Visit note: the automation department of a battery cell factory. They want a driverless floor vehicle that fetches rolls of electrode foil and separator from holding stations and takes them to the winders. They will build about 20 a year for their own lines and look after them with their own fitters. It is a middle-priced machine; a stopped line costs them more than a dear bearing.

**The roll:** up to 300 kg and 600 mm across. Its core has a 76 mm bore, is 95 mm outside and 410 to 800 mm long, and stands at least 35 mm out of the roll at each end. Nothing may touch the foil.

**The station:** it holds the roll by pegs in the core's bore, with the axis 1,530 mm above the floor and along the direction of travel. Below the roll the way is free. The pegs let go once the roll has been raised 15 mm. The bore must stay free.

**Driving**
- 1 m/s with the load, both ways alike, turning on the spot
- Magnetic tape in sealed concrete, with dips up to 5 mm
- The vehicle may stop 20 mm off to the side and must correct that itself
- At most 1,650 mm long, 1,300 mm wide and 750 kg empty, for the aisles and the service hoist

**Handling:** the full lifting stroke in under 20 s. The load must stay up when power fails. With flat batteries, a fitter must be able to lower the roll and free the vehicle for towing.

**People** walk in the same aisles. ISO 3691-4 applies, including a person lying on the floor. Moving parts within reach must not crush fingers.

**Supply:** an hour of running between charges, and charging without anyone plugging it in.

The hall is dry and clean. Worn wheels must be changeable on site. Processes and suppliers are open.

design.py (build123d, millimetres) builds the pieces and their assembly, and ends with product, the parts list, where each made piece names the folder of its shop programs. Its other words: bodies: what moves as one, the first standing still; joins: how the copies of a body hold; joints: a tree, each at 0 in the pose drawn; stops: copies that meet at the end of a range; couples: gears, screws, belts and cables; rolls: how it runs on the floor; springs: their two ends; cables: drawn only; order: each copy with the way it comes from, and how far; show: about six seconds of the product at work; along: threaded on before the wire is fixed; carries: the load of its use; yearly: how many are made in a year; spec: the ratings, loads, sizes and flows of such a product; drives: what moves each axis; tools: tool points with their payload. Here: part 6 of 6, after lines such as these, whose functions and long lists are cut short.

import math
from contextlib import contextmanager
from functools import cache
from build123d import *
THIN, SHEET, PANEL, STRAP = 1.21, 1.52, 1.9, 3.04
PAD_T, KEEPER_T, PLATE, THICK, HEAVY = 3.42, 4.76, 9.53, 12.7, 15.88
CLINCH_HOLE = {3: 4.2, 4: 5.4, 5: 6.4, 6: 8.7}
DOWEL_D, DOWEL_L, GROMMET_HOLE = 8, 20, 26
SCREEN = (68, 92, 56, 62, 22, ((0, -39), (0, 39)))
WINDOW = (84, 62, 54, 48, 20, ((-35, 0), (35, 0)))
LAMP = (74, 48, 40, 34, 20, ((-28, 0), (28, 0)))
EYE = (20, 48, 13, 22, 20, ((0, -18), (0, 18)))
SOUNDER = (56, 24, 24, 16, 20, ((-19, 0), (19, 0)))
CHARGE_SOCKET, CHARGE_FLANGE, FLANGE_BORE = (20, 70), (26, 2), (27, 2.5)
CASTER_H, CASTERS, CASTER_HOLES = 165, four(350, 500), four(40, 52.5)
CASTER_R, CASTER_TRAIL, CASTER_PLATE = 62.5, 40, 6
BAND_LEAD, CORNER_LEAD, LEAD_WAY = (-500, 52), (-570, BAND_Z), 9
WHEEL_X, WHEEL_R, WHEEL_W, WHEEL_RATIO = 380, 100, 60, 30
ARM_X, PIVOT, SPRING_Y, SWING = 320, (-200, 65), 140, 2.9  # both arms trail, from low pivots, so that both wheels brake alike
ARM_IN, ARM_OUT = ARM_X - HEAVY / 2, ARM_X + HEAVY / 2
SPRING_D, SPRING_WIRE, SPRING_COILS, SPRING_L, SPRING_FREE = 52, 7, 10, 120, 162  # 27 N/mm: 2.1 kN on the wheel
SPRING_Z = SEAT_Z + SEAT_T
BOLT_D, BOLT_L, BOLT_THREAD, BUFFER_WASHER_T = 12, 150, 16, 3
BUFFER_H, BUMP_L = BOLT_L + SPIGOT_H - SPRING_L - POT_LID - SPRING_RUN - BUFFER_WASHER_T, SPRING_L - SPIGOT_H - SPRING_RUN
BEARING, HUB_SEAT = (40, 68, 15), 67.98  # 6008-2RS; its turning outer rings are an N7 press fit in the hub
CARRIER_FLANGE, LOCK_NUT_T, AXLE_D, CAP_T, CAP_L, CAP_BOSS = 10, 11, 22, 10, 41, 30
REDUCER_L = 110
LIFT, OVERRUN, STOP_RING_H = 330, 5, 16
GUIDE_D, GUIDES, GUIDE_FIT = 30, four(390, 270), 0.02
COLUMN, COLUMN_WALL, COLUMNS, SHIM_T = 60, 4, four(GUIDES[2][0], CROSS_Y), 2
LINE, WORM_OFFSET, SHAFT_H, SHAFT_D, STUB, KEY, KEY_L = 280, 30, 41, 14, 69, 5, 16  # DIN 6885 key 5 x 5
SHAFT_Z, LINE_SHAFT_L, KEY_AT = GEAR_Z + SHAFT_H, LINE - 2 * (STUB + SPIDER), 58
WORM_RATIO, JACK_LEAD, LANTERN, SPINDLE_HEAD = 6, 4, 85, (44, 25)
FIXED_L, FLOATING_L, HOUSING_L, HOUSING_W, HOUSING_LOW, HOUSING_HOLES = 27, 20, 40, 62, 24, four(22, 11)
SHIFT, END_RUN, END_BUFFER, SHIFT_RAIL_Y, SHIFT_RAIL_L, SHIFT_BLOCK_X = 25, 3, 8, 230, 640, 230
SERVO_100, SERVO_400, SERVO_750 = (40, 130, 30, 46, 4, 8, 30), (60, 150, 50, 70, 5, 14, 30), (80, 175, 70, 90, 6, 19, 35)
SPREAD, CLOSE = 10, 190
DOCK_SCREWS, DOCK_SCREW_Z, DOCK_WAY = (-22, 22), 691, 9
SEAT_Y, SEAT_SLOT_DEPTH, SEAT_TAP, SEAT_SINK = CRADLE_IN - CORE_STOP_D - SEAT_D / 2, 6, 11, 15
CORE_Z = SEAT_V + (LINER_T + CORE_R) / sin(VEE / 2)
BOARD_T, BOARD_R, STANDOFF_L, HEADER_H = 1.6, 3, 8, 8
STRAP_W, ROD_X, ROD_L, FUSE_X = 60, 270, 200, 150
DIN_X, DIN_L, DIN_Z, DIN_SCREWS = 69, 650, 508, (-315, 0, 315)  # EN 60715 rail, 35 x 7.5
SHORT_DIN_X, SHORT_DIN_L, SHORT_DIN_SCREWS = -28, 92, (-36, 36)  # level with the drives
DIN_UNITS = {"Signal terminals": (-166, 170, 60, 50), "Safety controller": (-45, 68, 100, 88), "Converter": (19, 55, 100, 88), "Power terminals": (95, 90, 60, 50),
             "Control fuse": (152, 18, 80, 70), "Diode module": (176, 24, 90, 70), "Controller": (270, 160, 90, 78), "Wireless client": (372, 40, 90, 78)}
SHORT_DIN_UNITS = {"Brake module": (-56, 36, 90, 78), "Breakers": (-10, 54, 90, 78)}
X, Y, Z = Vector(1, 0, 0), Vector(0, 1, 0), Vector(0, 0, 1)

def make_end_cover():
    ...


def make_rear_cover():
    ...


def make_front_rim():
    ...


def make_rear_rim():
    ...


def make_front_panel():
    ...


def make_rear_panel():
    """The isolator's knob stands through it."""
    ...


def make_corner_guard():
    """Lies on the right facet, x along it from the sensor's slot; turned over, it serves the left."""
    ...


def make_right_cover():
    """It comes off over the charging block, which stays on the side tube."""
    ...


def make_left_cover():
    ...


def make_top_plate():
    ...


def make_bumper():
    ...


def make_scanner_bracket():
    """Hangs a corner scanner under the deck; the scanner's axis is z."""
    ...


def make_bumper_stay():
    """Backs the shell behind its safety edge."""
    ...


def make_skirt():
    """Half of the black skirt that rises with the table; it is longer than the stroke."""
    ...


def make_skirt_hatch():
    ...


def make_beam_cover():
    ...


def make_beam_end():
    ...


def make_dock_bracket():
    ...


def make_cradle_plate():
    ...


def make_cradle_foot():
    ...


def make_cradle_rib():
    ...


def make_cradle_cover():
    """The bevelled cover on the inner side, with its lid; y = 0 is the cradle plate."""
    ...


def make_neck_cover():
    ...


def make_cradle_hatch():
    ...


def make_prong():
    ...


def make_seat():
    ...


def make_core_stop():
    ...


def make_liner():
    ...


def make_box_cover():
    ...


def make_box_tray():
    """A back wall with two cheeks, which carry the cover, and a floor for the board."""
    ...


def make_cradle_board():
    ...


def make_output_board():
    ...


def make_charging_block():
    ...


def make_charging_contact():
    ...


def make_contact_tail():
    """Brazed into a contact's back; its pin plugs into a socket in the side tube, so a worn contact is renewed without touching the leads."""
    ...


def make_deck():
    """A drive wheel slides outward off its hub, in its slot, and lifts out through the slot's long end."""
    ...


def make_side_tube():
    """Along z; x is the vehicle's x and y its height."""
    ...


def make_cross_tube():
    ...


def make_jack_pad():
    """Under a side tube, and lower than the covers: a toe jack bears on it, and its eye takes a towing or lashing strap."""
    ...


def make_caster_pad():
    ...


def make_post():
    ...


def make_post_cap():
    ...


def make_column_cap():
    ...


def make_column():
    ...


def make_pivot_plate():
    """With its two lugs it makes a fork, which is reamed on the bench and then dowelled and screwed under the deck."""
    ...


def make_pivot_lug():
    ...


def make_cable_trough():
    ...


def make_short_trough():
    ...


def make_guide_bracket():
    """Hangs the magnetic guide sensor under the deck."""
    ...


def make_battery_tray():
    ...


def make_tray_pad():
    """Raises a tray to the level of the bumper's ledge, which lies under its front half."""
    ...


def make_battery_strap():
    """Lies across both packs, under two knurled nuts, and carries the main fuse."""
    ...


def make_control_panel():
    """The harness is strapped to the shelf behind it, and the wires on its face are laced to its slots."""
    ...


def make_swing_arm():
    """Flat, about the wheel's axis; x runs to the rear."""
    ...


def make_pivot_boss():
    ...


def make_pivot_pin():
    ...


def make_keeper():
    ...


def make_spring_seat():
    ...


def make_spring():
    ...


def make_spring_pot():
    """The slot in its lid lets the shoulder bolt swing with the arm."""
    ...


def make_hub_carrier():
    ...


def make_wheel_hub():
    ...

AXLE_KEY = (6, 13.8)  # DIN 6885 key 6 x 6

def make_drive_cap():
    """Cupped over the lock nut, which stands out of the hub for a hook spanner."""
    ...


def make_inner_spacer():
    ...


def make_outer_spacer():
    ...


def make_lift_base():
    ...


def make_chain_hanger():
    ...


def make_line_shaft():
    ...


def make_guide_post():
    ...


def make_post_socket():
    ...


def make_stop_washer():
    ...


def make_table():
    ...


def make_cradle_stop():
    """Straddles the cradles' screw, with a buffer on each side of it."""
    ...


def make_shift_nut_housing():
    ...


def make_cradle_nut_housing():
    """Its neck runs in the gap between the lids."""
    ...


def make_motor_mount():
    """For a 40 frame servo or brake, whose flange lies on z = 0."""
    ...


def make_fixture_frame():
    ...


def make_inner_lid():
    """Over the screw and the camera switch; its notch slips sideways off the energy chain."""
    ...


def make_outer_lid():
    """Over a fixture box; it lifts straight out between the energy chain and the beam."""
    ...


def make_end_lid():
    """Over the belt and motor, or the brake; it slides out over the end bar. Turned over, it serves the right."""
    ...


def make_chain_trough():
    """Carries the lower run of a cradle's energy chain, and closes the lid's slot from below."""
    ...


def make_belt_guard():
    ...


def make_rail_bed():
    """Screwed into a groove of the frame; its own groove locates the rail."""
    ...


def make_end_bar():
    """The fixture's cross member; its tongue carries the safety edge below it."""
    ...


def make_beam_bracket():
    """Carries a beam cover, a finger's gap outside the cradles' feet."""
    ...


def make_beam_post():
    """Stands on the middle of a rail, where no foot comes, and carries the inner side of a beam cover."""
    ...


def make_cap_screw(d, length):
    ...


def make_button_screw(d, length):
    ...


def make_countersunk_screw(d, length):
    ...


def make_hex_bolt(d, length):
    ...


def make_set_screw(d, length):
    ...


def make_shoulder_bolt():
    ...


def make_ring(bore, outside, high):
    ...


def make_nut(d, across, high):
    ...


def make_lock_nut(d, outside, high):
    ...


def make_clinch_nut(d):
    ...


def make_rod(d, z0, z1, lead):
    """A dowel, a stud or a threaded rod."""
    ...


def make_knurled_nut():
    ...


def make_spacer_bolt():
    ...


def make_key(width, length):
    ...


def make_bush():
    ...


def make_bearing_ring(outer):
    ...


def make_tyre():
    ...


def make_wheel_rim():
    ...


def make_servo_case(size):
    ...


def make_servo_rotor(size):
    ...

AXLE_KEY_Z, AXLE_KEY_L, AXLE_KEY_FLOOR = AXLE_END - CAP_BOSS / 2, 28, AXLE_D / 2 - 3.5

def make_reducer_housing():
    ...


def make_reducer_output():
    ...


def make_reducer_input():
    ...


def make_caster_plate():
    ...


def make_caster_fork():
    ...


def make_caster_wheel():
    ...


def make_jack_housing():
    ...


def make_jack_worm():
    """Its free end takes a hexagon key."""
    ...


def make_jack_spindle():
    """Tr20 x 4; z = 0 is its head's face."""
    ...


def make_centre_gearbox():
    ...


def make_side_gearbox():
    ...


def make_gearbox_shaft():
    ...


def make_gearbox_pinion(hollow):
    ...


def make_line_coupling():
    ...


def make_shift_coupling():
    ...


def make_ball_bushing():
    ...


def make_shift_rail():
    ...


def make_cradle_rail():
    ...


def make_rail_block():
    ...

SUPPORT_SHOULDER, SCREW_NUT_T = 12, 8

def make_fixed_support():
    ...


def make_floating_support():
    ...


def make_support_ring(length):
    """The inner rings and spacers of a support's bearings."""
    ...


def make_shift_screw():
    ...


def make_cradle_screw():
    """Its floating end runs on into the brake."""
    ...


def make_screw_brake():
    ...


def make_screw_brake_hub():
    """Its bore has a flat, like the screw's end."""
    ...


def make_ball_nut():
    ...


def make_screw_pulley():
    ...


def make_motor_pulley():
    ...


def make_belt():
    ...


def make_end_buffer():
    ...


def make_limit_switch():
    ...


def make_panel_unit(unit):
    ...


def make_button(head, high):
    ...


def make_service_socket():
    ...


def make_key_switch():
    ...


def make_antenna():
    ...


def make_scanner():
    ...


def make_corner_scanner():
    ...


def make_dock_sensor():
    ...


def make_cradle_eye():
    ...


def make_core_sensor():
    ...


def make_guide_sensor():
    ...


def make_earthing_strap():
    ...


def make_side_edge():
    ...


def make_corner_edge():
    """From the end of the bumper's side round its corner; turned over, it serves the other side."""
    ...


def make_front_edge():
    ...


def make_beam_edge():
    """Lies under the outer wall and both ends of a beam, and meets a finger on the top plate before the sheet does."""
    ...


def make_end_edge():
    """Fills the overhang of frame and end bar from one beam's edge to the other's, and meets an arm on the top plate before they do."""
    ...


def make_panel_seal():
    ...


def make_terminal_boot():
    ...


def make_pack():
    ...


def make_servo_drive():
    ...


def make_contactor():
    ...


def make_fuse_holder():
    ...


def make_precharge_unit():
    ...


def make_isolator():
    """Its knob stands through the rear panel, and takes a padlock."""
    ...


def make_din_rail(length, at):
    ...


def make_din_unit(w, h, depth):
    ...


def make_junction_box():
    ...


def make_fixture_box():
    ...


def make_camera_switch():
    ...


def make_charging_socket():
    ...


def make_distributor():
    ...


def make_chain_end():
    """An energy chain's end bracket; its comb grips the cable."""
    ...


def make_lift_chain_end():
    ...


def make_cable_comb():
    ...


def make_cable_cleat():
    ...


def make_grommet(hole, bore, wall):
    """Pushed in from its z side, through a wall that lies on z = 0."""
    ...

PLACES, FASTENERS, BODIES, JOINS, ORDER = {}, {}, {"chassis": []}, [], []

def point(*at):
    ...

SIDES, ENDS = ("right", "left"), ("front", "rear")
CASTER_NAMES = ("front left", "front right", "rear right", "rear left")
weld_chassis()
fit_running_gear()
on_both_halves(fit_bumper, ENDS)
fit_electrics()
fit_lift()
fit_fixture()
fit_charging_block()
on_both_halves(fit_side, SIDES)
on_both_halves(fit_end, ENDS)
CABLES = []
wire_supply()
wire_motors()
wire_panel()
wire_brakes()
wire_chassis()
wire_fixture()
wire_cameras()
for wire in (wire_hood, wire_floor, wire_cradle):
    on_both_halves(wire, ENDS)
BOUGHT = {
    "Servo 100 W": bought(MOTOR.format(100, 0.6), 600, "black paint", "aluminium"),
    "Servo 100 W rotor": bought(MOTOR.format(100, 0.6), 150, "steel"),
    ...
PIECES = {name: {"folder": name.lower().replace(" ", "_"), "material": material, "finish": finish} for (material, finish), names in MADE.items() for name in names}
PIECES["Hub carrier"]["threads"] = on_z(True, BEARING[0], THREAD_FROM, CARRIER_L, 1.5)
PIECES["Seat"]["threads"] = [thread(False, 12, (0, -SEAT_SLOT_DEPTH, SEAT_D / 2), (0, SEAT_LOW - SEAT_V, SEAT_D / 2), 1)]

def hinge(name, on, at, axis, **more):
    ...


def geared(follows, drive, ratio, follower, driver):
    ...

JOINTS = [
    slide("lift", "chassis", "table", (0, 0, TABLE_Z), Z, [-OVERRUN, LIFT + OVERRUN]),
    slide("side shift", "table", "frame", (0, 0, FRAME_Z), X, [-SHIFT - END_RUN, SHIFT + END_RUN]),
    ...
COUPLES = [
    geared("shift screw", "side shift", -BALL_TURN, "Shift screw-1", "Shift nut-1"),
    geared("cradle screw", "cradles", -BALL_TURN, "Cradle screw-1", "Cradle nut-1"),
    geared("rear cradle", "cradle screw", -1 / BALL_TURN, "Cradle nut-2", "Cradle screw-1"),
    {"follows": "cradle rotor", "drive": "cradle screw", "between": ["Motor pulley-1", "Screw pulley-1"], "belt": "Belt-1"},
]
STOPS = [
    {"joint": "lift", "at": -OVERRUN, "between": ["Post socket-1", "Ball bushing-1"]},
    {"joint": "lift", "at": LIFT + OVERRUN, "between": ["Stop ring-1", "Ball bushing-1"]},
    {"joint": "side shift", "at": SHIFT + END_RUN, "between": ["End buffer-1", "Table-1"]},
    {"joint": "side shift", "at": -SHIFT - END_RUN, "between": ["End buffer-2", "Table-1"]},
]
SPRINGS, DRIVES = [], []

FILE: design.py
for k, (side, s) in enumerate(zip(SIDES, (1, -1))):
    n, arm, wheel, cradle = k + 1, f"{side} arm", f"{side} wheel", ("cradles", "rear cradle")[k]
    JOINTS += [hinge(arm, "chassis", (s * ARM_X, *PIVOT), X, range=[-SWING, SWING]), hinge(wheel, arm, (s * WHEEL_X, 0, WHEEL_R), X),
               hinge(f"{side} rotor", arm, (s * (ARM_IN - REDUCER_L), 0, WHEEL_R), X), hinge(f"{side} shaft", "chassis", (s * LINE, 0, SHAFT_Z), Y * s)]
    COUPLES += [geared(f"{side} rotor", wheel, WHEEL_RATIO, f"Reducer input-{n}", f"Reducer output-{n}"),
                geared(f"{side} shaft", "lift", 360 * WORM_RATIO / JACK_LEAD, f"Jack worm-{2 * k + 1}", f"Jack spindle-{2 * k + 1}")]
    STOPS += [{"joint": arm, "at": SWING, "between": [f"Bump sleeve-{n}", f"Spring pot-{n}"]},
              {"joint": arm, "at": -SWING, "between": [f"Droop buffer-{n}", f"Spring pot-{n}"]},
              {"joint": cradle, "at": -SPREAD - END_RUN, "between": [f"Cradle nut housing-{n}", f"End buffer-{3 + 4 * k}"]},
              {"joint": cradle, "at": CLOSE + END_RUN, "between": [f"Cradle nut-{n}", f"End buffer-{5 + 4 * k}"]}]
    ends = [point(s * ARM_X, SPRING_Y, z) for z in (SPRING_Z, SPRING_Z + SPRING_L)]
    SPRINGS.append({"copy": f"Spring-{n}", "from": [arm, ends[0]], "to": ["chassis", ends[1]]})
    DRIVES.append({"joint": wheel, "by": [f"Servo 400 W-{n}", f"Servo 400 W rotor-{n}"], "rated": 32, "peak": 96, "speed": 600, "brake": True})
COUPLES += [geared("cross shaft", "right shaft", 1, "Side gearbox pinion-1", "Side gearbox shaft-1"),
            geared("lift rotor", "cross shaft", 1, "Centre gearbox pinion-1", "Centre gearbox shaft-1")]
# Rated: 2.39 N m through 6:1 and a lead of 4 at 27 %; 0.32 N m on a lead of 5 at 90 %, for the cradles through 2:1 and shared by both.
# The wheels have 1.27 N m through 30:1 at 85 %. Peaks are three times that.
# The wheel motors stop the laden vehicle at 1.5 m/s2 with 73 N m each. A pivot 65 high then takes 240 N off a wheel's 2100, so 0.4 of friction is enough.
# The roll pushes one core stop with 450 N; the brake on the cradles' screw holds 1000 N without the belt, the motor's another 1500 N.
DRIVES += [{"joint": "lift", "by": ["Servo 750 W-1", "Servo 750 W rotor-1"], "rated": 6200, "peak": 18000, "speed": 20, "brake": True},
           {"joint": "side shift", "by": ["Servo 100 W-1", "Servo 100 W rotor-1"], "rated": 360, "peak": 1080, "speed": 20, "brake": True},
           {"joint": "cradles", "by": ["Servo 100 W-2", "Servo 100 W rotor-2"], "rated": 680, "peak": 2000, "speed": 30, "brake": True}]
for name, (x, y) in zip(CASTER_NAMES, CASTERS):
    JOINTS += [hinge(f"{name} fork", "chassis", (x, y, CASTER_H), Z), hinge(f"{name} caster", f"{name} fork", (x, y + CASTER_TRAIL, CASTER_R), X)]
PAYLOAD = 300

if __name__ == "__main__":
    assembly = Compound(children=[
        PLACES["Deck"][0] * make_deck(),  # Deck-1
        *[at * make_caster_pad() for at in PLACES["Caster pad"]],  # Caster pad
        *[at * make_side_tube() for at in PLACES["Side tube"]],  # Side tube
        *[at * make_jack_pad() for at in PLACES["Jack pad"]],  # Jack pad
        *[at * make_cross_tube() for at in PLACES["Cross tube"]],  # Cross tube
        *[at * make_column() for at in PLACES["Column"]],  # Column
        *[at * make_column_cap() for at in PLACES["Column cap"]],  # Column cap
        *[at * make_post() for at in PLACES["Post"]],  # Post
        *[at * make_post_cap() for at in PLACES["Post cap"]],  # Post cap
        *[at * make_swing_arm() for at in PLACES["Swing arm"]],  # Swing arm
        *[at * make_pivot_boss() for at in PLACES["Pivot boss"]],  # Pivot boss
        *[at * make_spring_seat() for at in PLACES["Spring seat"]],  # Spring seat
        *[at * make_hub_carrier() for at in PLACES["Hub carrier"]],  # Hub carrier
        *[at * make_wheel_hub() for at in PLACES["Wheel hub"]],  # Wheel hub
        *[at * make_outer_spacer() for at in PLACES["Outer spacer"]],  # Outer spacer
        *[at * make_inner_spacer() for at in PLACES["Inner spacer"]],  # Inner spacer
        *[at * make_drive_cap() for at in PLACES["Drive cap"]],  # Drive cap
        *[at * make_pivot_plate() for at in PLACES["Pivot plate"]],  # Pivot plate
        *[at * make_pivot_lug() for at in PLACES["Pivot lug"]],  # Pivot lug
        *[at * make_pivot_pin() for at in PLACES["Pivot pin"]],  # Pivot pin
        *[at * make_keeper() for at in PLACES["Keeper"]],  # Keeper
        *[at * make_spring() for at in PLACES["Spring"]],  # Spring
        *[at * make_spring_pot() for at in PLACES["Spring pot"]],  # Spring pot
        *[at * make_guide_bracket() for at in PLACES["Guide bracket"]],  # Guide bracket
        *[at * make_scanner_bracket() for at in PLACES["Scanner bracket"]],  # Scanner bracket
        *[at * make_bumper_stay() for at in PLACES["Bumper stay"]],  # Bumper stay
        *[at * make_bumper() for at in PLACES["Bumper"]],  # Bumper
        *[at * make_cable_trough() for at in PLACES["Cable trough"]],  # Cable trough
        *[at * make_short_trough() for at in PLACES["Short trough"]],  # Short trough
        *[at * make_tray_pad() for at in PLACES["Tray pad"]],  # Tray pad
        *[at * make_battery_tray() for at in PLACES["Battery tray"]],  # Battery tray
        PLACES["Battery strap"][0] * make_battery_strap(),  # Battery strap-1
        PLACES["Control panel"][0] * make_control_panel(),  # Control panel-1
        PLACES["Output board"][0] * make_output_board(),  # Output board-1
        PLACES["Lift base"][0] * make_lift_base(),  # Lift base-1
        *[at * make_chain_hanger() for at in PLACES["Chain hanger"]],  # Chain hanger
        *[at * make_line_shaft() for at in PLACES["Line shaft"]],  # Line shaft
        PLACES["Table"][0] * make_table(),  # Table-1
        PLACES["Shift nut housing"][0] * make_shift_nut_housing(),  # Shift nut housing-1
        *[at * make_motor_mount() for at in PLACES["Motor mount"]],  # Motor mount
        *[at * make_post_socket() for at in PLACES["Post socket"]],  # Post socket
        *[at * make_guide_post() for at in PLACES["Guide post"]],  # Guide post
        *[at * make_stop_washer() for at in PLACES["Stop washer"]],  # Stop washer
        *[at * make_skirt() for at in PLACES["Skirt"]],  # Skirt
        *[at * make_skirt_hatch() for at in PLACES["Skirt hatch"]],  # Skirt hatch
        PLACES["Top plate"][0] * make_top_plate(),  # Top plate-1
        PLACES["Fixture frame"][0] * make_fixture_frame(),  # Fixture frame-1
        *[at * make_rail_bed() for at in PLACES["Rail bed"]],  # Rail bed
        *[at * make_beam_post() for at in PLACES["Beam post"]],  # Beam post
        *[at * make_cradle_stop() for at in PLACES["Cradle stop"]],  # Cradle stop
        *[at * make_cradle_nut_housing() for at in PLACES["Cradle nut housing"]],  # Cradle nut housing
        PLACES["Belt guard"][0] * make_belt_guard(),  # Belt guard-1
        *[at * make_chain_trough() for at in PLACES["Chain trough"]],  # Chain trough
        *[at * make_beam_bracket() for at in PLACES["Beam bracket"]],  # Beam bracket
        *[at * make_inner_lid() for at in PLACES["Inner lid"]],  # Inner lid
        *[at * make_outer_lid() for at in PLACES["Outer lid"]],  # Outer lid
        *[at * make_end_lid() for at in PLACES["End lid"]],  # End lid
        *[at * make_cradle_foot() for at in PLACES["Cradle foot"]],  # Cradle foot
        *[at * make_cradle_plate() for at in PLACES["Cradle plate"]],  # Cradle plate
        *[at * make_cradle_rib() for at in PLACES["Cradle rib"]],  # Cradle rib
        *[at * make_prong() for at in PLACES["Prong"]],  # Prong
        *[at * make_core_stop() for at in PLACES["Core stop"]],  # Core stop
        *[at * make_seat() for at in PLACES["Seat"]],  # Seat
        *[at * make_liner() for at in PLACES["Liner"]],  # Liner
        *[at * make_cradle_cover() for at in PLACES["Cradle cover"]],  # Cradle cover
        *[at * make_neck_cover() for at in PLACES["Neck cover"]],  # Neck cover
        *[at * make_cradle_hatch() for at in PLACES["Cradle hatch"]],  # Cradle hatch
        *[at * make_box_tray() for at in PLACES["Box tray"]],  # Box tray
        *[at * make_cradle_board() for at in PLACES["Cradle board"]],  # Cradle board
        *[at * make_box_cover() for at in PLACES["Box cover"]],  # Box cover
        *[at * make_end_bar() for at in PLACES["End bar"]],  # End bar
        *[at * make_dock_bracket() for at in PLACES["Dock bracket"]],  # Dock bracket
        *[at * make_beam_cover() for at in PLACES["Beam cover"]],  # Beam cover
        *[at * make_beam_end() for at in PLACES["Beam end"]],  # Beam end
        PLACES["Right cover"][0] * make_right_cover(),  # Right cover-1
        PLACES["Charging block"][0] * make_charging_block(),  # Charging block-1
        *[at * make_charging_contact() for at in PLACES["Charging contact"]],  # Charging contact
        *[at * make_contact_tail() for at in PLACES["Contact tail"]],  # Contact tail
        PLACES["Left cover"][0] * make_left_cover(),  # Left cover-1
        PLACES["End cover"][0] * make_end_cover(),  # End cover-1
        PLACES["Front rim"][0] * make_front_rim(),  # Front rim-1
        *[at * make_corner_guard() for at in PLACES["Corner guard"]],  # Corner guard
        PLACES["Front panel"][0] * make_front_panel(),  # Front panel-1
        PLACES["Rear cover"][0] * make_rear_cover(),  # Rear cover-1
        PLACES["Rear rim"][0] * make_rear_rim(),  # Rear rim-1
        PLACES["Rear panel"][0] * make_rear_panel(),  # Rear panel-1
        *[at * make_limit_switch() for at in PLACES["Limit switch"]],  # Limit switch
        *[at * make_bush() for at in PLACES["Pivot bush"]],  # Pivot bush
        *[at * make_reducer_housing() for at in PLACES["Reducer"]],  # Reducer
        *[at * make_reducer_output() for at in PLACES["Reducer output"]],  # Reducer output
        *[at * make_reducer_input() for at in PLACES["Reducer input"]],  # Reducer input
        *[at * make_servo_case(SERVO_400) for at in PLACES["Servo 400 W"]],  # Servo 400 W
        *[at * make_servo_rotor(SERVO_400) for at in PLACES["Servo 400 W rotor"]],  # Servo 400 W rotor
        *[at * make_ring(48, 62, 7) for at in PLACES["Hub seal"]],  # Hub seal
        *[at * make_bearing_ring(True) for at in PLACES["Wheel bearing outer ring"]],  # Wheel bearing outer ring
        *[at * make_bearing_ring(False) for at in PLACES["Wheel bearing inner ring"]],  # Wheel bearing inner ring
        *[at * make_lock_nut(BEARING[0], 58, LOCK_NUT_T) for at in PLACES["Hub lock nut"]],  # Hub lock nut
        *[at * make_key(AXLE_KEY[0], AXLE_KEY_L) for at in PLACES["Axle key"]],  # Axle key
        *[at * make_wheel_rim() for at in PLACES["Wheel rim"]],  # Wheel rim
        *[at * make_tyre() for at in PLACES["Tyre"]],  # Tyre
        *[at * make_rod(DOWEL_D, 0, DOWEL_L, 0.8) for at in PLACES["Dowel"]],  # Dowel
        *[at * make_ring(BOLT_D - 0.4, 24, BUMP_L) for at in PLACES["Bump sleeve"]],  # Bump sleeve
        *[at * make_shoulder_bolt() for at in PLACES["Shoulder bolt"]],  # Shoulder bolt
        *[at * make_ring(13, 37, BUFFER_WASHER_T) for at in PLACES["Buffer washer"]],  # Buffer washer
        *[at * make_ring(BOLT_D - 0.4, 36, BUFFER_H) for at in PLACES["Droop buffer"]],  # Droop buffer
        *[at * make_clinch_nut(4) for at in PLACES["Clinch nut"]],  # Clinch nut
        *[at * make_guide_sensor() for at in PLACES["Guide sensor"]],  # Guide sensor
        *[at * make_corner_scanner() for at in PLACES["Corner scanner"]],  # Corner scanner
        *[at * make_caster_plate() for at in PLACES["Caster plate"]],  # Caster plate
        *[at * make_caster_fork() for at in PLACES["Caster fork"]],  # Caster fork
        *[at * make_caster_wheel() for at in PLACES["Caster wheel"]],  # Caster wheel
        *[at * make_charging_socket() for at in PLACES["Charging socket"]],  # Charging socket
        *[at * make_lock_nut(CHARGE_SOCKET[0], 27, 6) for at in PLACES["Socket nut"]],  # Socket nut
        *[at * make_grommet(GROMMET_HOLE, 20, PLATE) for at in PLACES["Deck grommet"]],  # Deck grommet
        PLACES["Earthing strap"][0] * make_earthing_strap(),  # Earthing strap-1
        *[at * make_ring(4.3, 9, 0.8) for at in PLACES["Washer M4"]],  # Washer M4
        *[at * make_front_edge() for at in PLACES["Front edge"]],  # Front edge
        *[at * make_corner_edge() for at in PLACES["Corner edge"]],  # Corner edge
        *[at * make_ring(6.4, 12, 1.6) for at in PLACES["Washer M6"]],  # Washer M6
        *[at * make_distributor() for at in PLACES["Distributor"]],  # Distributor
        *[at * make_rod(6, -ROD_L, 0, 0.6) for at in PLACES["Tie rod"]],  # Tie rod
        *[at * make_pack() for at in PLACES["Battery pack"]],  # Battery pack
        *[at * make_terminal_boot() for at in PLACES["Terminal boot"]],  # Terminal boot
        *[at * make_rod(4, 0, 12, 0.45) for at in PLACES["Stud"]],  # Stud
        PLACES["Fuse holder"][0] * make_fuse_holder(),  # Fuse holder-1
        *[at * make_nut(4, 7, 3.2) for at in PLACES["Nut M4"]],  # Nut M4
        *[at * make_knurled_nut() for at in PLACES["Knurled nut"]],  # Knurled nut
        *[at * make_ring(3, CLINCH_HOLE[3], STANDOFF_L) for at in PLACES["Standoff"]],  # Standoff
        *[at * make_grommet(GROMMET_HOLE, 20, PANEL) for at in PLACES["Grommet"]],  # Grommet
        PLACES["Mounting rail"][0] * make_din_rail(DIN_L, DIN_SCREWS),  # Mounting rail-1
        PLACES["Short rail"][0] * make_din_rail(SHORT_DIN_L, SHORT_DIN_SCREWS),  # Short rail-1
        PLACES["Brake module"][0] * make_din_unit(*SHORT_DIN_UNITS["Brake module"][1:]),  # Brake module-1
        PLACES["Breakers"][0] * make_din_unit(*SHORT_DIN_UNITS["Breakers"][1:]),  # Breakers-1
        PLACES["Signal terminals"][0] * make_din_unit(*DIN_UNITS["Signal terminals"][1:]),  # Signal terminals-1
        PLACES["Safety controller"][0] * make_din_unit(*DIN_UNITS["Safety controller"][1:]),  # Safety controller-1
        PLACES["Converter"][0] * make_din_unit(*DIN_UNITS["Converter"][1:]),  # Converter-1
        PLACES["Power terminals"][0] * make_din_unit(*DIN_UNITS["Power terminals"][1:]),  # Power terminals-1
        PLACES["Control fuse"][0] * make_din_unit(*DIN_UNITS["Control fuse"][1:]),  # Control fuse-1
        PLACES["Diode module"][0] * make_din_unit(*DIN_UNITS["Diode module"][1:]),  # Diode module-1
        PLACES["Controller"][0] * make_din_unit(*DIN_UNITS["Controller"][1:]),  # Controller-1
        PLACES["Wireless client"][0] * make_din_unit(*DIN_UNITS["Wireless client"][1:]),  # Wireless client-1
        *[at * make_servo_drive() for at in PLACES["Servo drive"]],  # Servo drive
        PLACES["Precharge unit"][0] * make_precharge_unit(),  # Precharge unit-1
        *[at * make_contactor() for at in PLACES["Contactor"]],  # Contactor
        PLACES["Isolator"][0] * make_isolator(),  # Isolator-1
        *[at * make_ring(10.5, 40, SHIM_T) for at in PLACES["Levelling shim"]],  # Levelling shim
        *[at * make_cable_cleat() for at in PLACES["Cable cleat"]],  # Cable cleat
        *[at * make_cable_comb() for at in PLACES["Cable comb"]],  # Cable comb
        *[at * make_lift_chain_end() for at in PLACES["Lift chain end"]],  # Lift chain end
        *[at * make_ball_bushing() for at in PLACES["Ball bushing"]],  # Ball bushing
        PLACES["Centre gearbox"][0] * make_centre_gearbox(),  # Centre gearbox-1
        PLACES["Centre gearbox shaft"][0] * make_gearbox_shaft(),  # Centre gearbox shaft-1
        PLACES["Centre gearbox pinion"][0] * make_gearbox_pinion(True),  # Centre gearbox pinion-1
        PLACES["Servo 750 W"][0] * make_servo_case(SERVO_750),  # Servo 750 W-1
        PLACES["Servo 750 W rotor"][0] * make_servo_rotor(SERVO_750),  # Servo 750 W rotor-1
        *[at * make_key(KEY, KEY_L) for at in PLACES["Shaft key"]],  # Shaft key
        *[at * make_line_coupling() for at in PLACES["Line coupling"]],  # Line coupling
        *[at * make_side_gearbox() for at in PLACES["Side gearbox"]],  # Side gearbox
        *[at * make_gearbox_shaft() for at in PLACES["Side gearbox shaft"]],  # Side gearbox shaft
        *[at * make_gearbox_pinion(False) for at in PLACES["Side gearbox pinion"]],  # Side gearbox pinion
        *[at * make_jack_housing() for at in PLACES["Jack"]],  # Jack
        *[at * make_jack_worm() for at in PLACES["Jack worm"]],  # Jack worm
        *[at * make_jack_spindle() for at in PLACES["Jack spindle"]],  # Jack spindle
        *[at * make_shift_rail() for at in PLACES["Shift rail"]],  # Shift rail
        *[at * make_rail_block() for at in PLACES["Rail block"]],  # Rail block
        PLACES["Shift screw"][0] * make_shift_screw(),  # Shift screw-1
        PLACES["Shift nut"][0] * make_ball_nut(),  # Shift nut-1
        *[at * make_end_buffer() for at in PLACES["End buffer"]],  # End buffer
        *[at * make_fixed_support() for at in PLACES["Fixed support"]],  # Fixed support
        *[at * make_support_ring(FIXED_L) for at in PLACES["Fixed support bearing"]],  # Fixed support bearing
        *[at * make_floating_support() for at in PLACES["Floating support"]],  # Floating support
        *[at * make_support_ring(FLOATING_L) for at in PLACES["Floating support bearing"]],  # Floating support bearing
        *[at * make_lock_nut(15, 25, SCREW_NUT_T) for at in PLACES["Screw lock nut"]],  # Screw lock nut
        PLACES["Shift coupling"][0] * make_shift_coupling(),  # Shift coupling-1
        *[at * make_servo_case(SERVO_100) for at in PLACES["Servo 100 W"]],  # Servo 100 W
        *[at * make_servo_rotor(SERVO_100) for at in PLACES["Servo 100 W rotor"]],  # Servo 100 W rotor
        *[at * make_ring(5.3, 10, 1) for at in PLACES["Washer M5"]],  # Washer M5
        PLACES["Junction box"][0] * make_junction_box(),  # Junction box-1
        *[at * make_fixture_box() for at in PLACES["Fixture box"]],  # Fixture box
        PLACES["Camera switch"][0] * make_camera_switch(),  # Camera switch-1
        *[at * make_ring(GUIDE_D - 0.9, 44, STOP_RING_H) for at in PLACES["Stop ring"]],  # Stop ring
        *[at * make_cradle_rail() for at in PLACES["Cradle rail"]],  # Cradle rail
        PLACES["Cradle screw"][0] * make_cradle_screw(),  # Cradle screw-1
        *[at * make_ball_nut() for at in PLACES["Cradle nut"]],  # Cradle nut
        PLACES["Screw pulley"][0] * make_screw_pulley(),  # Screw pulley-1
        PLACES["Screw brake"][0] * make_screw_brake(),  # Screw brake-1
        PLACES["Screw brake hub"][0] * make_screw_brake_hub(),  # Screw brake hub-1
        PLACES["Motor pulley"][0] * make_motor_pulley(),  # Motor pulley-1
        PLACES["Belt"][0] * make_belt(),  # Belt-1
        *[at * make_chain_end() for at in PLACES["Chain end"]],  # Chain end
        *[at * make_spacer_bolt() for at in PLACES["Spacer bolt"]],  # Spacer bolt
        *[at * make_core_sensor() for at in PLACES["Core sensor"]],  # Core sensor
        *[at * make_nut(12, 17, 4) for at in PLACES["Thin nut"]],  # Thin nut
        *[at * make_grommet(LEAD_WAY, 5, SHEET) for at in PLACES["Lead grommet"]],  # Lead grommet
        *[at * make_cradle_eye() for at in PLACES["Cradle eye"]],  # Cradle eye
        *[at * make_grommet(DOCK_WAY, 5, PLATE + STRAP) for at in PLACES["Cable bush"]],  # Cable bush
        *[at * make_dock_sensor() for at in PLACES["Dock sensor"]],  # Dock sensor
        *[at * make_beam_edge() for at in PLACES["Beam edge"]],  # Beam edge
        *[at * make_end_edge() for at in PLACES["End edge"]],  # End edge
        PLACES["Panel seal"][0] * make_panel_seal(),  # Panel seal-1
        *[at * make_side_edge() for at in PLACES["Side edge"]],  # Side edge
        PLACES["Charger link"][0] * make_panel_unit(SOUNDER),  # Charger link-1
        PLACES["Release button"][0] * make_button(30, 13),  # Release button-1
        *[at * make_lock_nut(22, 31, 6) for at in PLACES["Button nut"]],  # Button nut
        PLACES["Service socket"][0] * make_service_socket(),  # Service socket-1
        *[at * make_cap_screw(5, 10) for at in PLACES["Insulating screw"]],  # Insulating screw
        *[at * make_clinch_nut(6) for at in PLACES["Clinch nut M6"]],  # Clinch nut M6
        *[at * make_panel_unit(SOUNDER) for at in PLACES["Sounder"]],  # Sounder
        PLACES["Antenna"][0] * make_antenna(),  # Antenna-1
        *[at * make_panel_unit(EYE) for at in PLACES["Corner eye"]],  # Corner eye
        *[at * make_panel_unit(LAMP) for at in PLACES["Signal lamp"]],  # Signal lamp
        *[at * make_button(40, 26) for at in PLACES["Stop button"]],  # Stop button
        PLACES["Touch screen"][0] * make_panel_unit(SCREEN),  # Touch screen-1
        PLACES["Status display"][0] * make_panel_unit(WINDOW),  # Status display-1
        PLACES["Optical link"][0] * make_panel_unit(WINDOW),  # Optical link-1
        *[at * make_scanner() for at in PLACES["Scanner"]],  # Scanner
        PLACES["Key switch"][0] * make_key_switch(),  # Key switch-1
        PLACES["Release selector"][0] * make_key_switch(),  # Release selector-1
        PLACES["Reset button"][0] * make_button(30, 13),  # Reset button-1
        *[at * make_button_screw(10, 16) for at in PLACES["Black screw M10x16"]],  # Black screw M10x16
        *[at * make_button_screw(4, 8) for at in PLACES["Blue screw M4x8"]],  # Blue screw M4x8
        *[at * make_button_screw(4, 10) for at in PLACES["Blue screw M4x10"]],  # Blue screw M4x10
        *[at * make_button_screw(5, 8) for at in PLACES["Blue screw M5x8"]],  # Blue screw M5x8
        *[at * make_button_screw(4, 6) for at in PLACES["Button screw M4x6"]],  # Button screw M4x6
        *[at * make_button_screw(4, 8) for at in PLACES["Button screw M4x8"]],  # Button screw M4x8
        *[at * make_button_screw(5, 8) for at in PLACES["Button screw M5x8"]],  # Button screw M5x8
        *[at * make_button_screw(5, 12) for at in PLACES["Button screw M5x12"]],  # Button screw M5x12
        *[at * make_button_screw(5, 20) for at in PLACES["Button screw M5x20"]],  # Button screw M5x20
        *[at * make_button_screw(6, 12) for at in PLACES["Button screw M6x12"]],  # Button screw M6x12
        *[at * make_button_screw(8, 20) for at in PLACES["Button screw M8x20"]],  # Button screw M8x20
        *[at * make_cap_screw(3, 6) for at in PLACES["Cap screw M3x6"]],  # Cap screw M3x6
        *[at * make_cap_screw(3, 8) for at in PLACES["Cap screw M3x8"]],  # Cap screw M3x8
        *[at * make_cap_screw(4, 8) for at in PLACES["Cap screw M4x8"]],  # Cap screw M4x8
        *[at * make_cap_screw(4, 10) for at in PLACES["Cap screw M4x10"]],  # Cap screw M4x10
        *[at * make_cap_screw(4, 12) for at in PLACES["Cap screw M4x12"]],  # Cap screw M4x12
        *[at * make_cap_screw(4, 16) for at in PLACES["Cap screw M4x16"]],  # Cap screw M4x16
        *[at * make_cap_screw(4, 20) for at in PLACES["Cap screw M4x20"]],  # Cap screw M4x20
        *[at * make_cap_screw(4, 25) for at in PLACES["Cap screw M4x25"]],  # Cap screw M4x25
        *[at * make_cap_screw(4, 30) for at in PLACES["Cap screw M4x30"]],  # Cap screw M4x30
        *[at * make_cap_screw(5, 10) for at in PLACES["Cap screw M5x10"]],  # Cap screw M5x10
        *[at * make_cap_screw(5, 12) for at in PLACES["Cap screw M5x12"]],  # Cap screw M5x12
        *[at * make_cap_screw(5, 16) for at in PLACES["Cap screw M5x16"]],  # Cap screw M5x16
        *[at * make_cap_screw(5, 20) for at in PLACES["Cap screw M5x20"]],  # Cap screw M5x20
        *[at * make_cap_screw(5, 50) for at in PLACES["Cap screw M5x50"]],  # Cap screw M5x50
        *[at * make_cap_screw(5, 60) for at in PLACES["Cap screw M5x60"]],  # Cap screw M5x60
        *[at * make_cap_screw(6, 12) for at in PLACES["Cap screw M6x12"]],  # Cap screw M6x12
        *[at * make_cap_screw(6, 16) for at in PLACES["Cap screw M6x16"]],  # Cap screw M6x16
        *[at * make_cap_screw(6, 20) for at in PLACES["Cap screw M6x20"]],  # Cap screw M6x20
        *[at * make_cap_screw(6, 25) for at in PLACES["Cap screw M6x25"]],  # Cap screw M6x25
        *[at * make_cap_screw(6, 50) for at in PLACES["Cap screw M6x50"]],  # Cap screw M6x50
        *[at * make_cap_screw(8, 20) for at in PLACES["Cap screw M8x20"]],  # Cap screw M8x20
        *[at * make_cap_screw(8, 25) for at in PLACES["Cap screw M8x25"]],  # Cap screw M8x25
        *[at * make_cap_screw(8, 40) for at in PLACES["Cap screw M8x40"]],  # Cap screw M8x40
        *[at * make_cap_screw(8, 70) for at in PLACES["Cap screw M8x70"]],  # Cap screw M8x70
        *[at * make_cap_screw(10, 20) for at in PLACES["Cap screw M10x20"]],  # Cap screw M10x20
        *[at * make_cap_screw(10, 25) for at in PLACES["Cap screw M10x25"]],  # Cap screw M10x25
        *[at * make_cap_screw(10, 30) for at in PLACES["Cap screw M10x30"]],  # Cap screw M10x30
        *[at * make_cap_screw(12, 30) for at in PLACES["Cap screw M12x30"]],  # Cap screw M12x30
        *[at * make_cap_screw(12, 40) for at in PLACES["Cap screw M12x40"]],  # Cap screw M12x40
        *[at * make_countersunk_screw(4, 16) for at in PLACES["Countersunk screw M4x16"]],  # Countersunk screw M4x16
        *[at * make_hex_bolt(6, 12) for at in PLACES["Hex bolt M6x12"]],  # Hex bolt M6x12

        PLACES["Set screw M4x6"][0] * make_set_screw(4, 6),  # Set screw M4x6-1
        PLACES["Set screw M4x8"][0] * make_set_screw(4, 8),  # Set screw M4x8-1
        *[at * make_button_screw(4, 8) for at in PLACES["White screw M4x8"]],  # White screw M4x8
        *[at * make_button_screw(5, 8) for at in PLACES["White screw M5x8"]],  # White screw M5x8
    ])

product = {
    "name": "Roll-carrying guided vehicle",
    "yearly": 20,
    "pieces": {**PIECES, **BOUGHT, **FASTENERS},
    "bodies": BODIES,
    "joins": JOINS,
    "joints": JOINTS,
    "stops": STOPS,
    "couples": COUPLES,
    "springs": SPRINGS,
    "drives": DRIVES,
    "rolls": {"along": [0, -1, 0], "wheels": [[f"{side} wheel", f"Tyre-{k + 1}"] for k, side in enumerate(SIDES)]
              + [[f"{name} caster", f"Caster wheel-{k + 1}"] for k, name in enumerate(CASTER_NAMES)]},
    "tools": [{"on": f"Seat-{k + 1}", "at": point(0, s * SEAT_Y, CORE_Z), "payload_kg": PAYLOAD / 2} for k, s in enumerate((-1, 1))],
    "carries": [{"on": [f"Liner-{k + 1}" for k in range(4)], "newtons": round(PAYLOAD * 9.81)}],
    # Traction rail: 50.6 V from two packs in series, 100 A, 16 mm2. Fuse on the packs' strap, isolator (knob outside, lockable), two contactors
    # in series, power terminals (a fuse for each drive). The precharge unit bridges the second contactor with 22 ohm for a second before that
    # closes. The third contactor connects the charging contacts only while the charger link answers.
    # Each of the five servo drives (20 A, 60 A peak) has a 2.5 mm2 pair from the terminals and one orange hybrid cable with phases, brake
    # and encoder: wheels 400 W (11 A, 33 A peak), lift 750 W (19 A, 57 A peak), side shift and cradles 100 W (3 A, 9 A peak).
    # Control rail: 24 V, 10 A from the converter, fed from the isolator through a 10 A fuse and the key switch. Through the diode module, the
    # service socket feeds it when the packs are flat, so that they can be charged or the brakes released. Every branch has a channel of the
    # breakers: brake module 4 A; 2 A each for the drives' logic, safety controller, controller with wireless client, output board, camera
    # switch, fixture, table with lift switches, and the four distributors. No field core is under 0.25 mm2, no brake core under 0.5.
    # Brakes: the brake module switches all six (0.5 A each), each on its drive's brake output. The cradles' output works two channels, its
    # motor's and the screw brake's, whose pair runs through the signal terminals and the fixture's trunk. While the release button is held,
    # the module opens the brakes that the key selector names (none, wheels, lift, side shift, cradles), without drives, contactors or
    # controllers: for towing, or for winding by hand. CAN and safe torque off run from drive to drive.
    # Safety controller, stop category 1: on a scanner's trip the drives ramp down at 1.5 m/s2, into the packs; it watches speed and ramp by
    # each wheel's safety encoder, on a cable of its own. Safe torque off and the brakes follow at standstill, and the contactors stay closed.
    # The corner scanners' fields reach 800 ahead at 1.05 m/s (160 to react, 365 to stop, 275 to spare), and are cut down for docking only
    # below a monitored 0.1 m/s. A stop button or a safety edge (those under the beams and end bars stop the lift) stops the drives likewise,
    # then drops both contactors until the reset button is pressed. The brakes slip only if ramp or supply fails.
    # While lift, side shift or cradles move, all eight scanners watch 1.4 m round the vehicle and stop these three drives. While it drives,
    # the two on the side covers watch a strip of 150 beside it, which is cut down for docking like the corner scanners' fields.
    # Controller: guide and corner sensors, limit switches, cradle boards (three sensors each), displays, links and the packs' management
    # units; the four docking cameras through the camera switch and one Ethernet cable. The output board switches four lamps and two sounders.
    # Signal terminals, 144 poles: five 19-core trunks (18 cores used from a hood and its side scanner, 16 from below a ledge, 18 from the fixture), 4 cores from
    # the table, 6 from the lift switches, 14 for the output board. The safety edges on one trunk are in series, on four cores. The fixture's
    # other 14: sensor supply 2, camera switch 2, screw brake 2, limit switches 2, cradle boards 6. A 12-core cable links its two boxes.
    # What runs in an energy chain or the side shift's half circle is chain cable, for a radius of 7.5 diameters.
    # Every cable but the red and black battery leads has its return in the same sheath; lugs, plugs and cable ties are left off
    "cables": CABLES,
    "order": ORDER,
    "show": [{"move": {"roll": 600}, "seconds": 1.3}, {"move": {"lift": LIFT - 30, "side shift": 20}, "seconds": 1.2}, {"move": {"cradles": 150}, "seconds": 0.7},
             {"move": {"lift": LIFT}, "seconds": 0.4}, {"move": {"roll": 0, "side shift": 0}, "seconds": 1.3}, {"move": {"lift": 0}, "seconds": 1.1},
             {"move": {"cradles": 0}, "seconds": 0.6}],
    "spec": {"grams": 600000, "volts": 50.6, "size": [1250, 1469, 1230]},
}
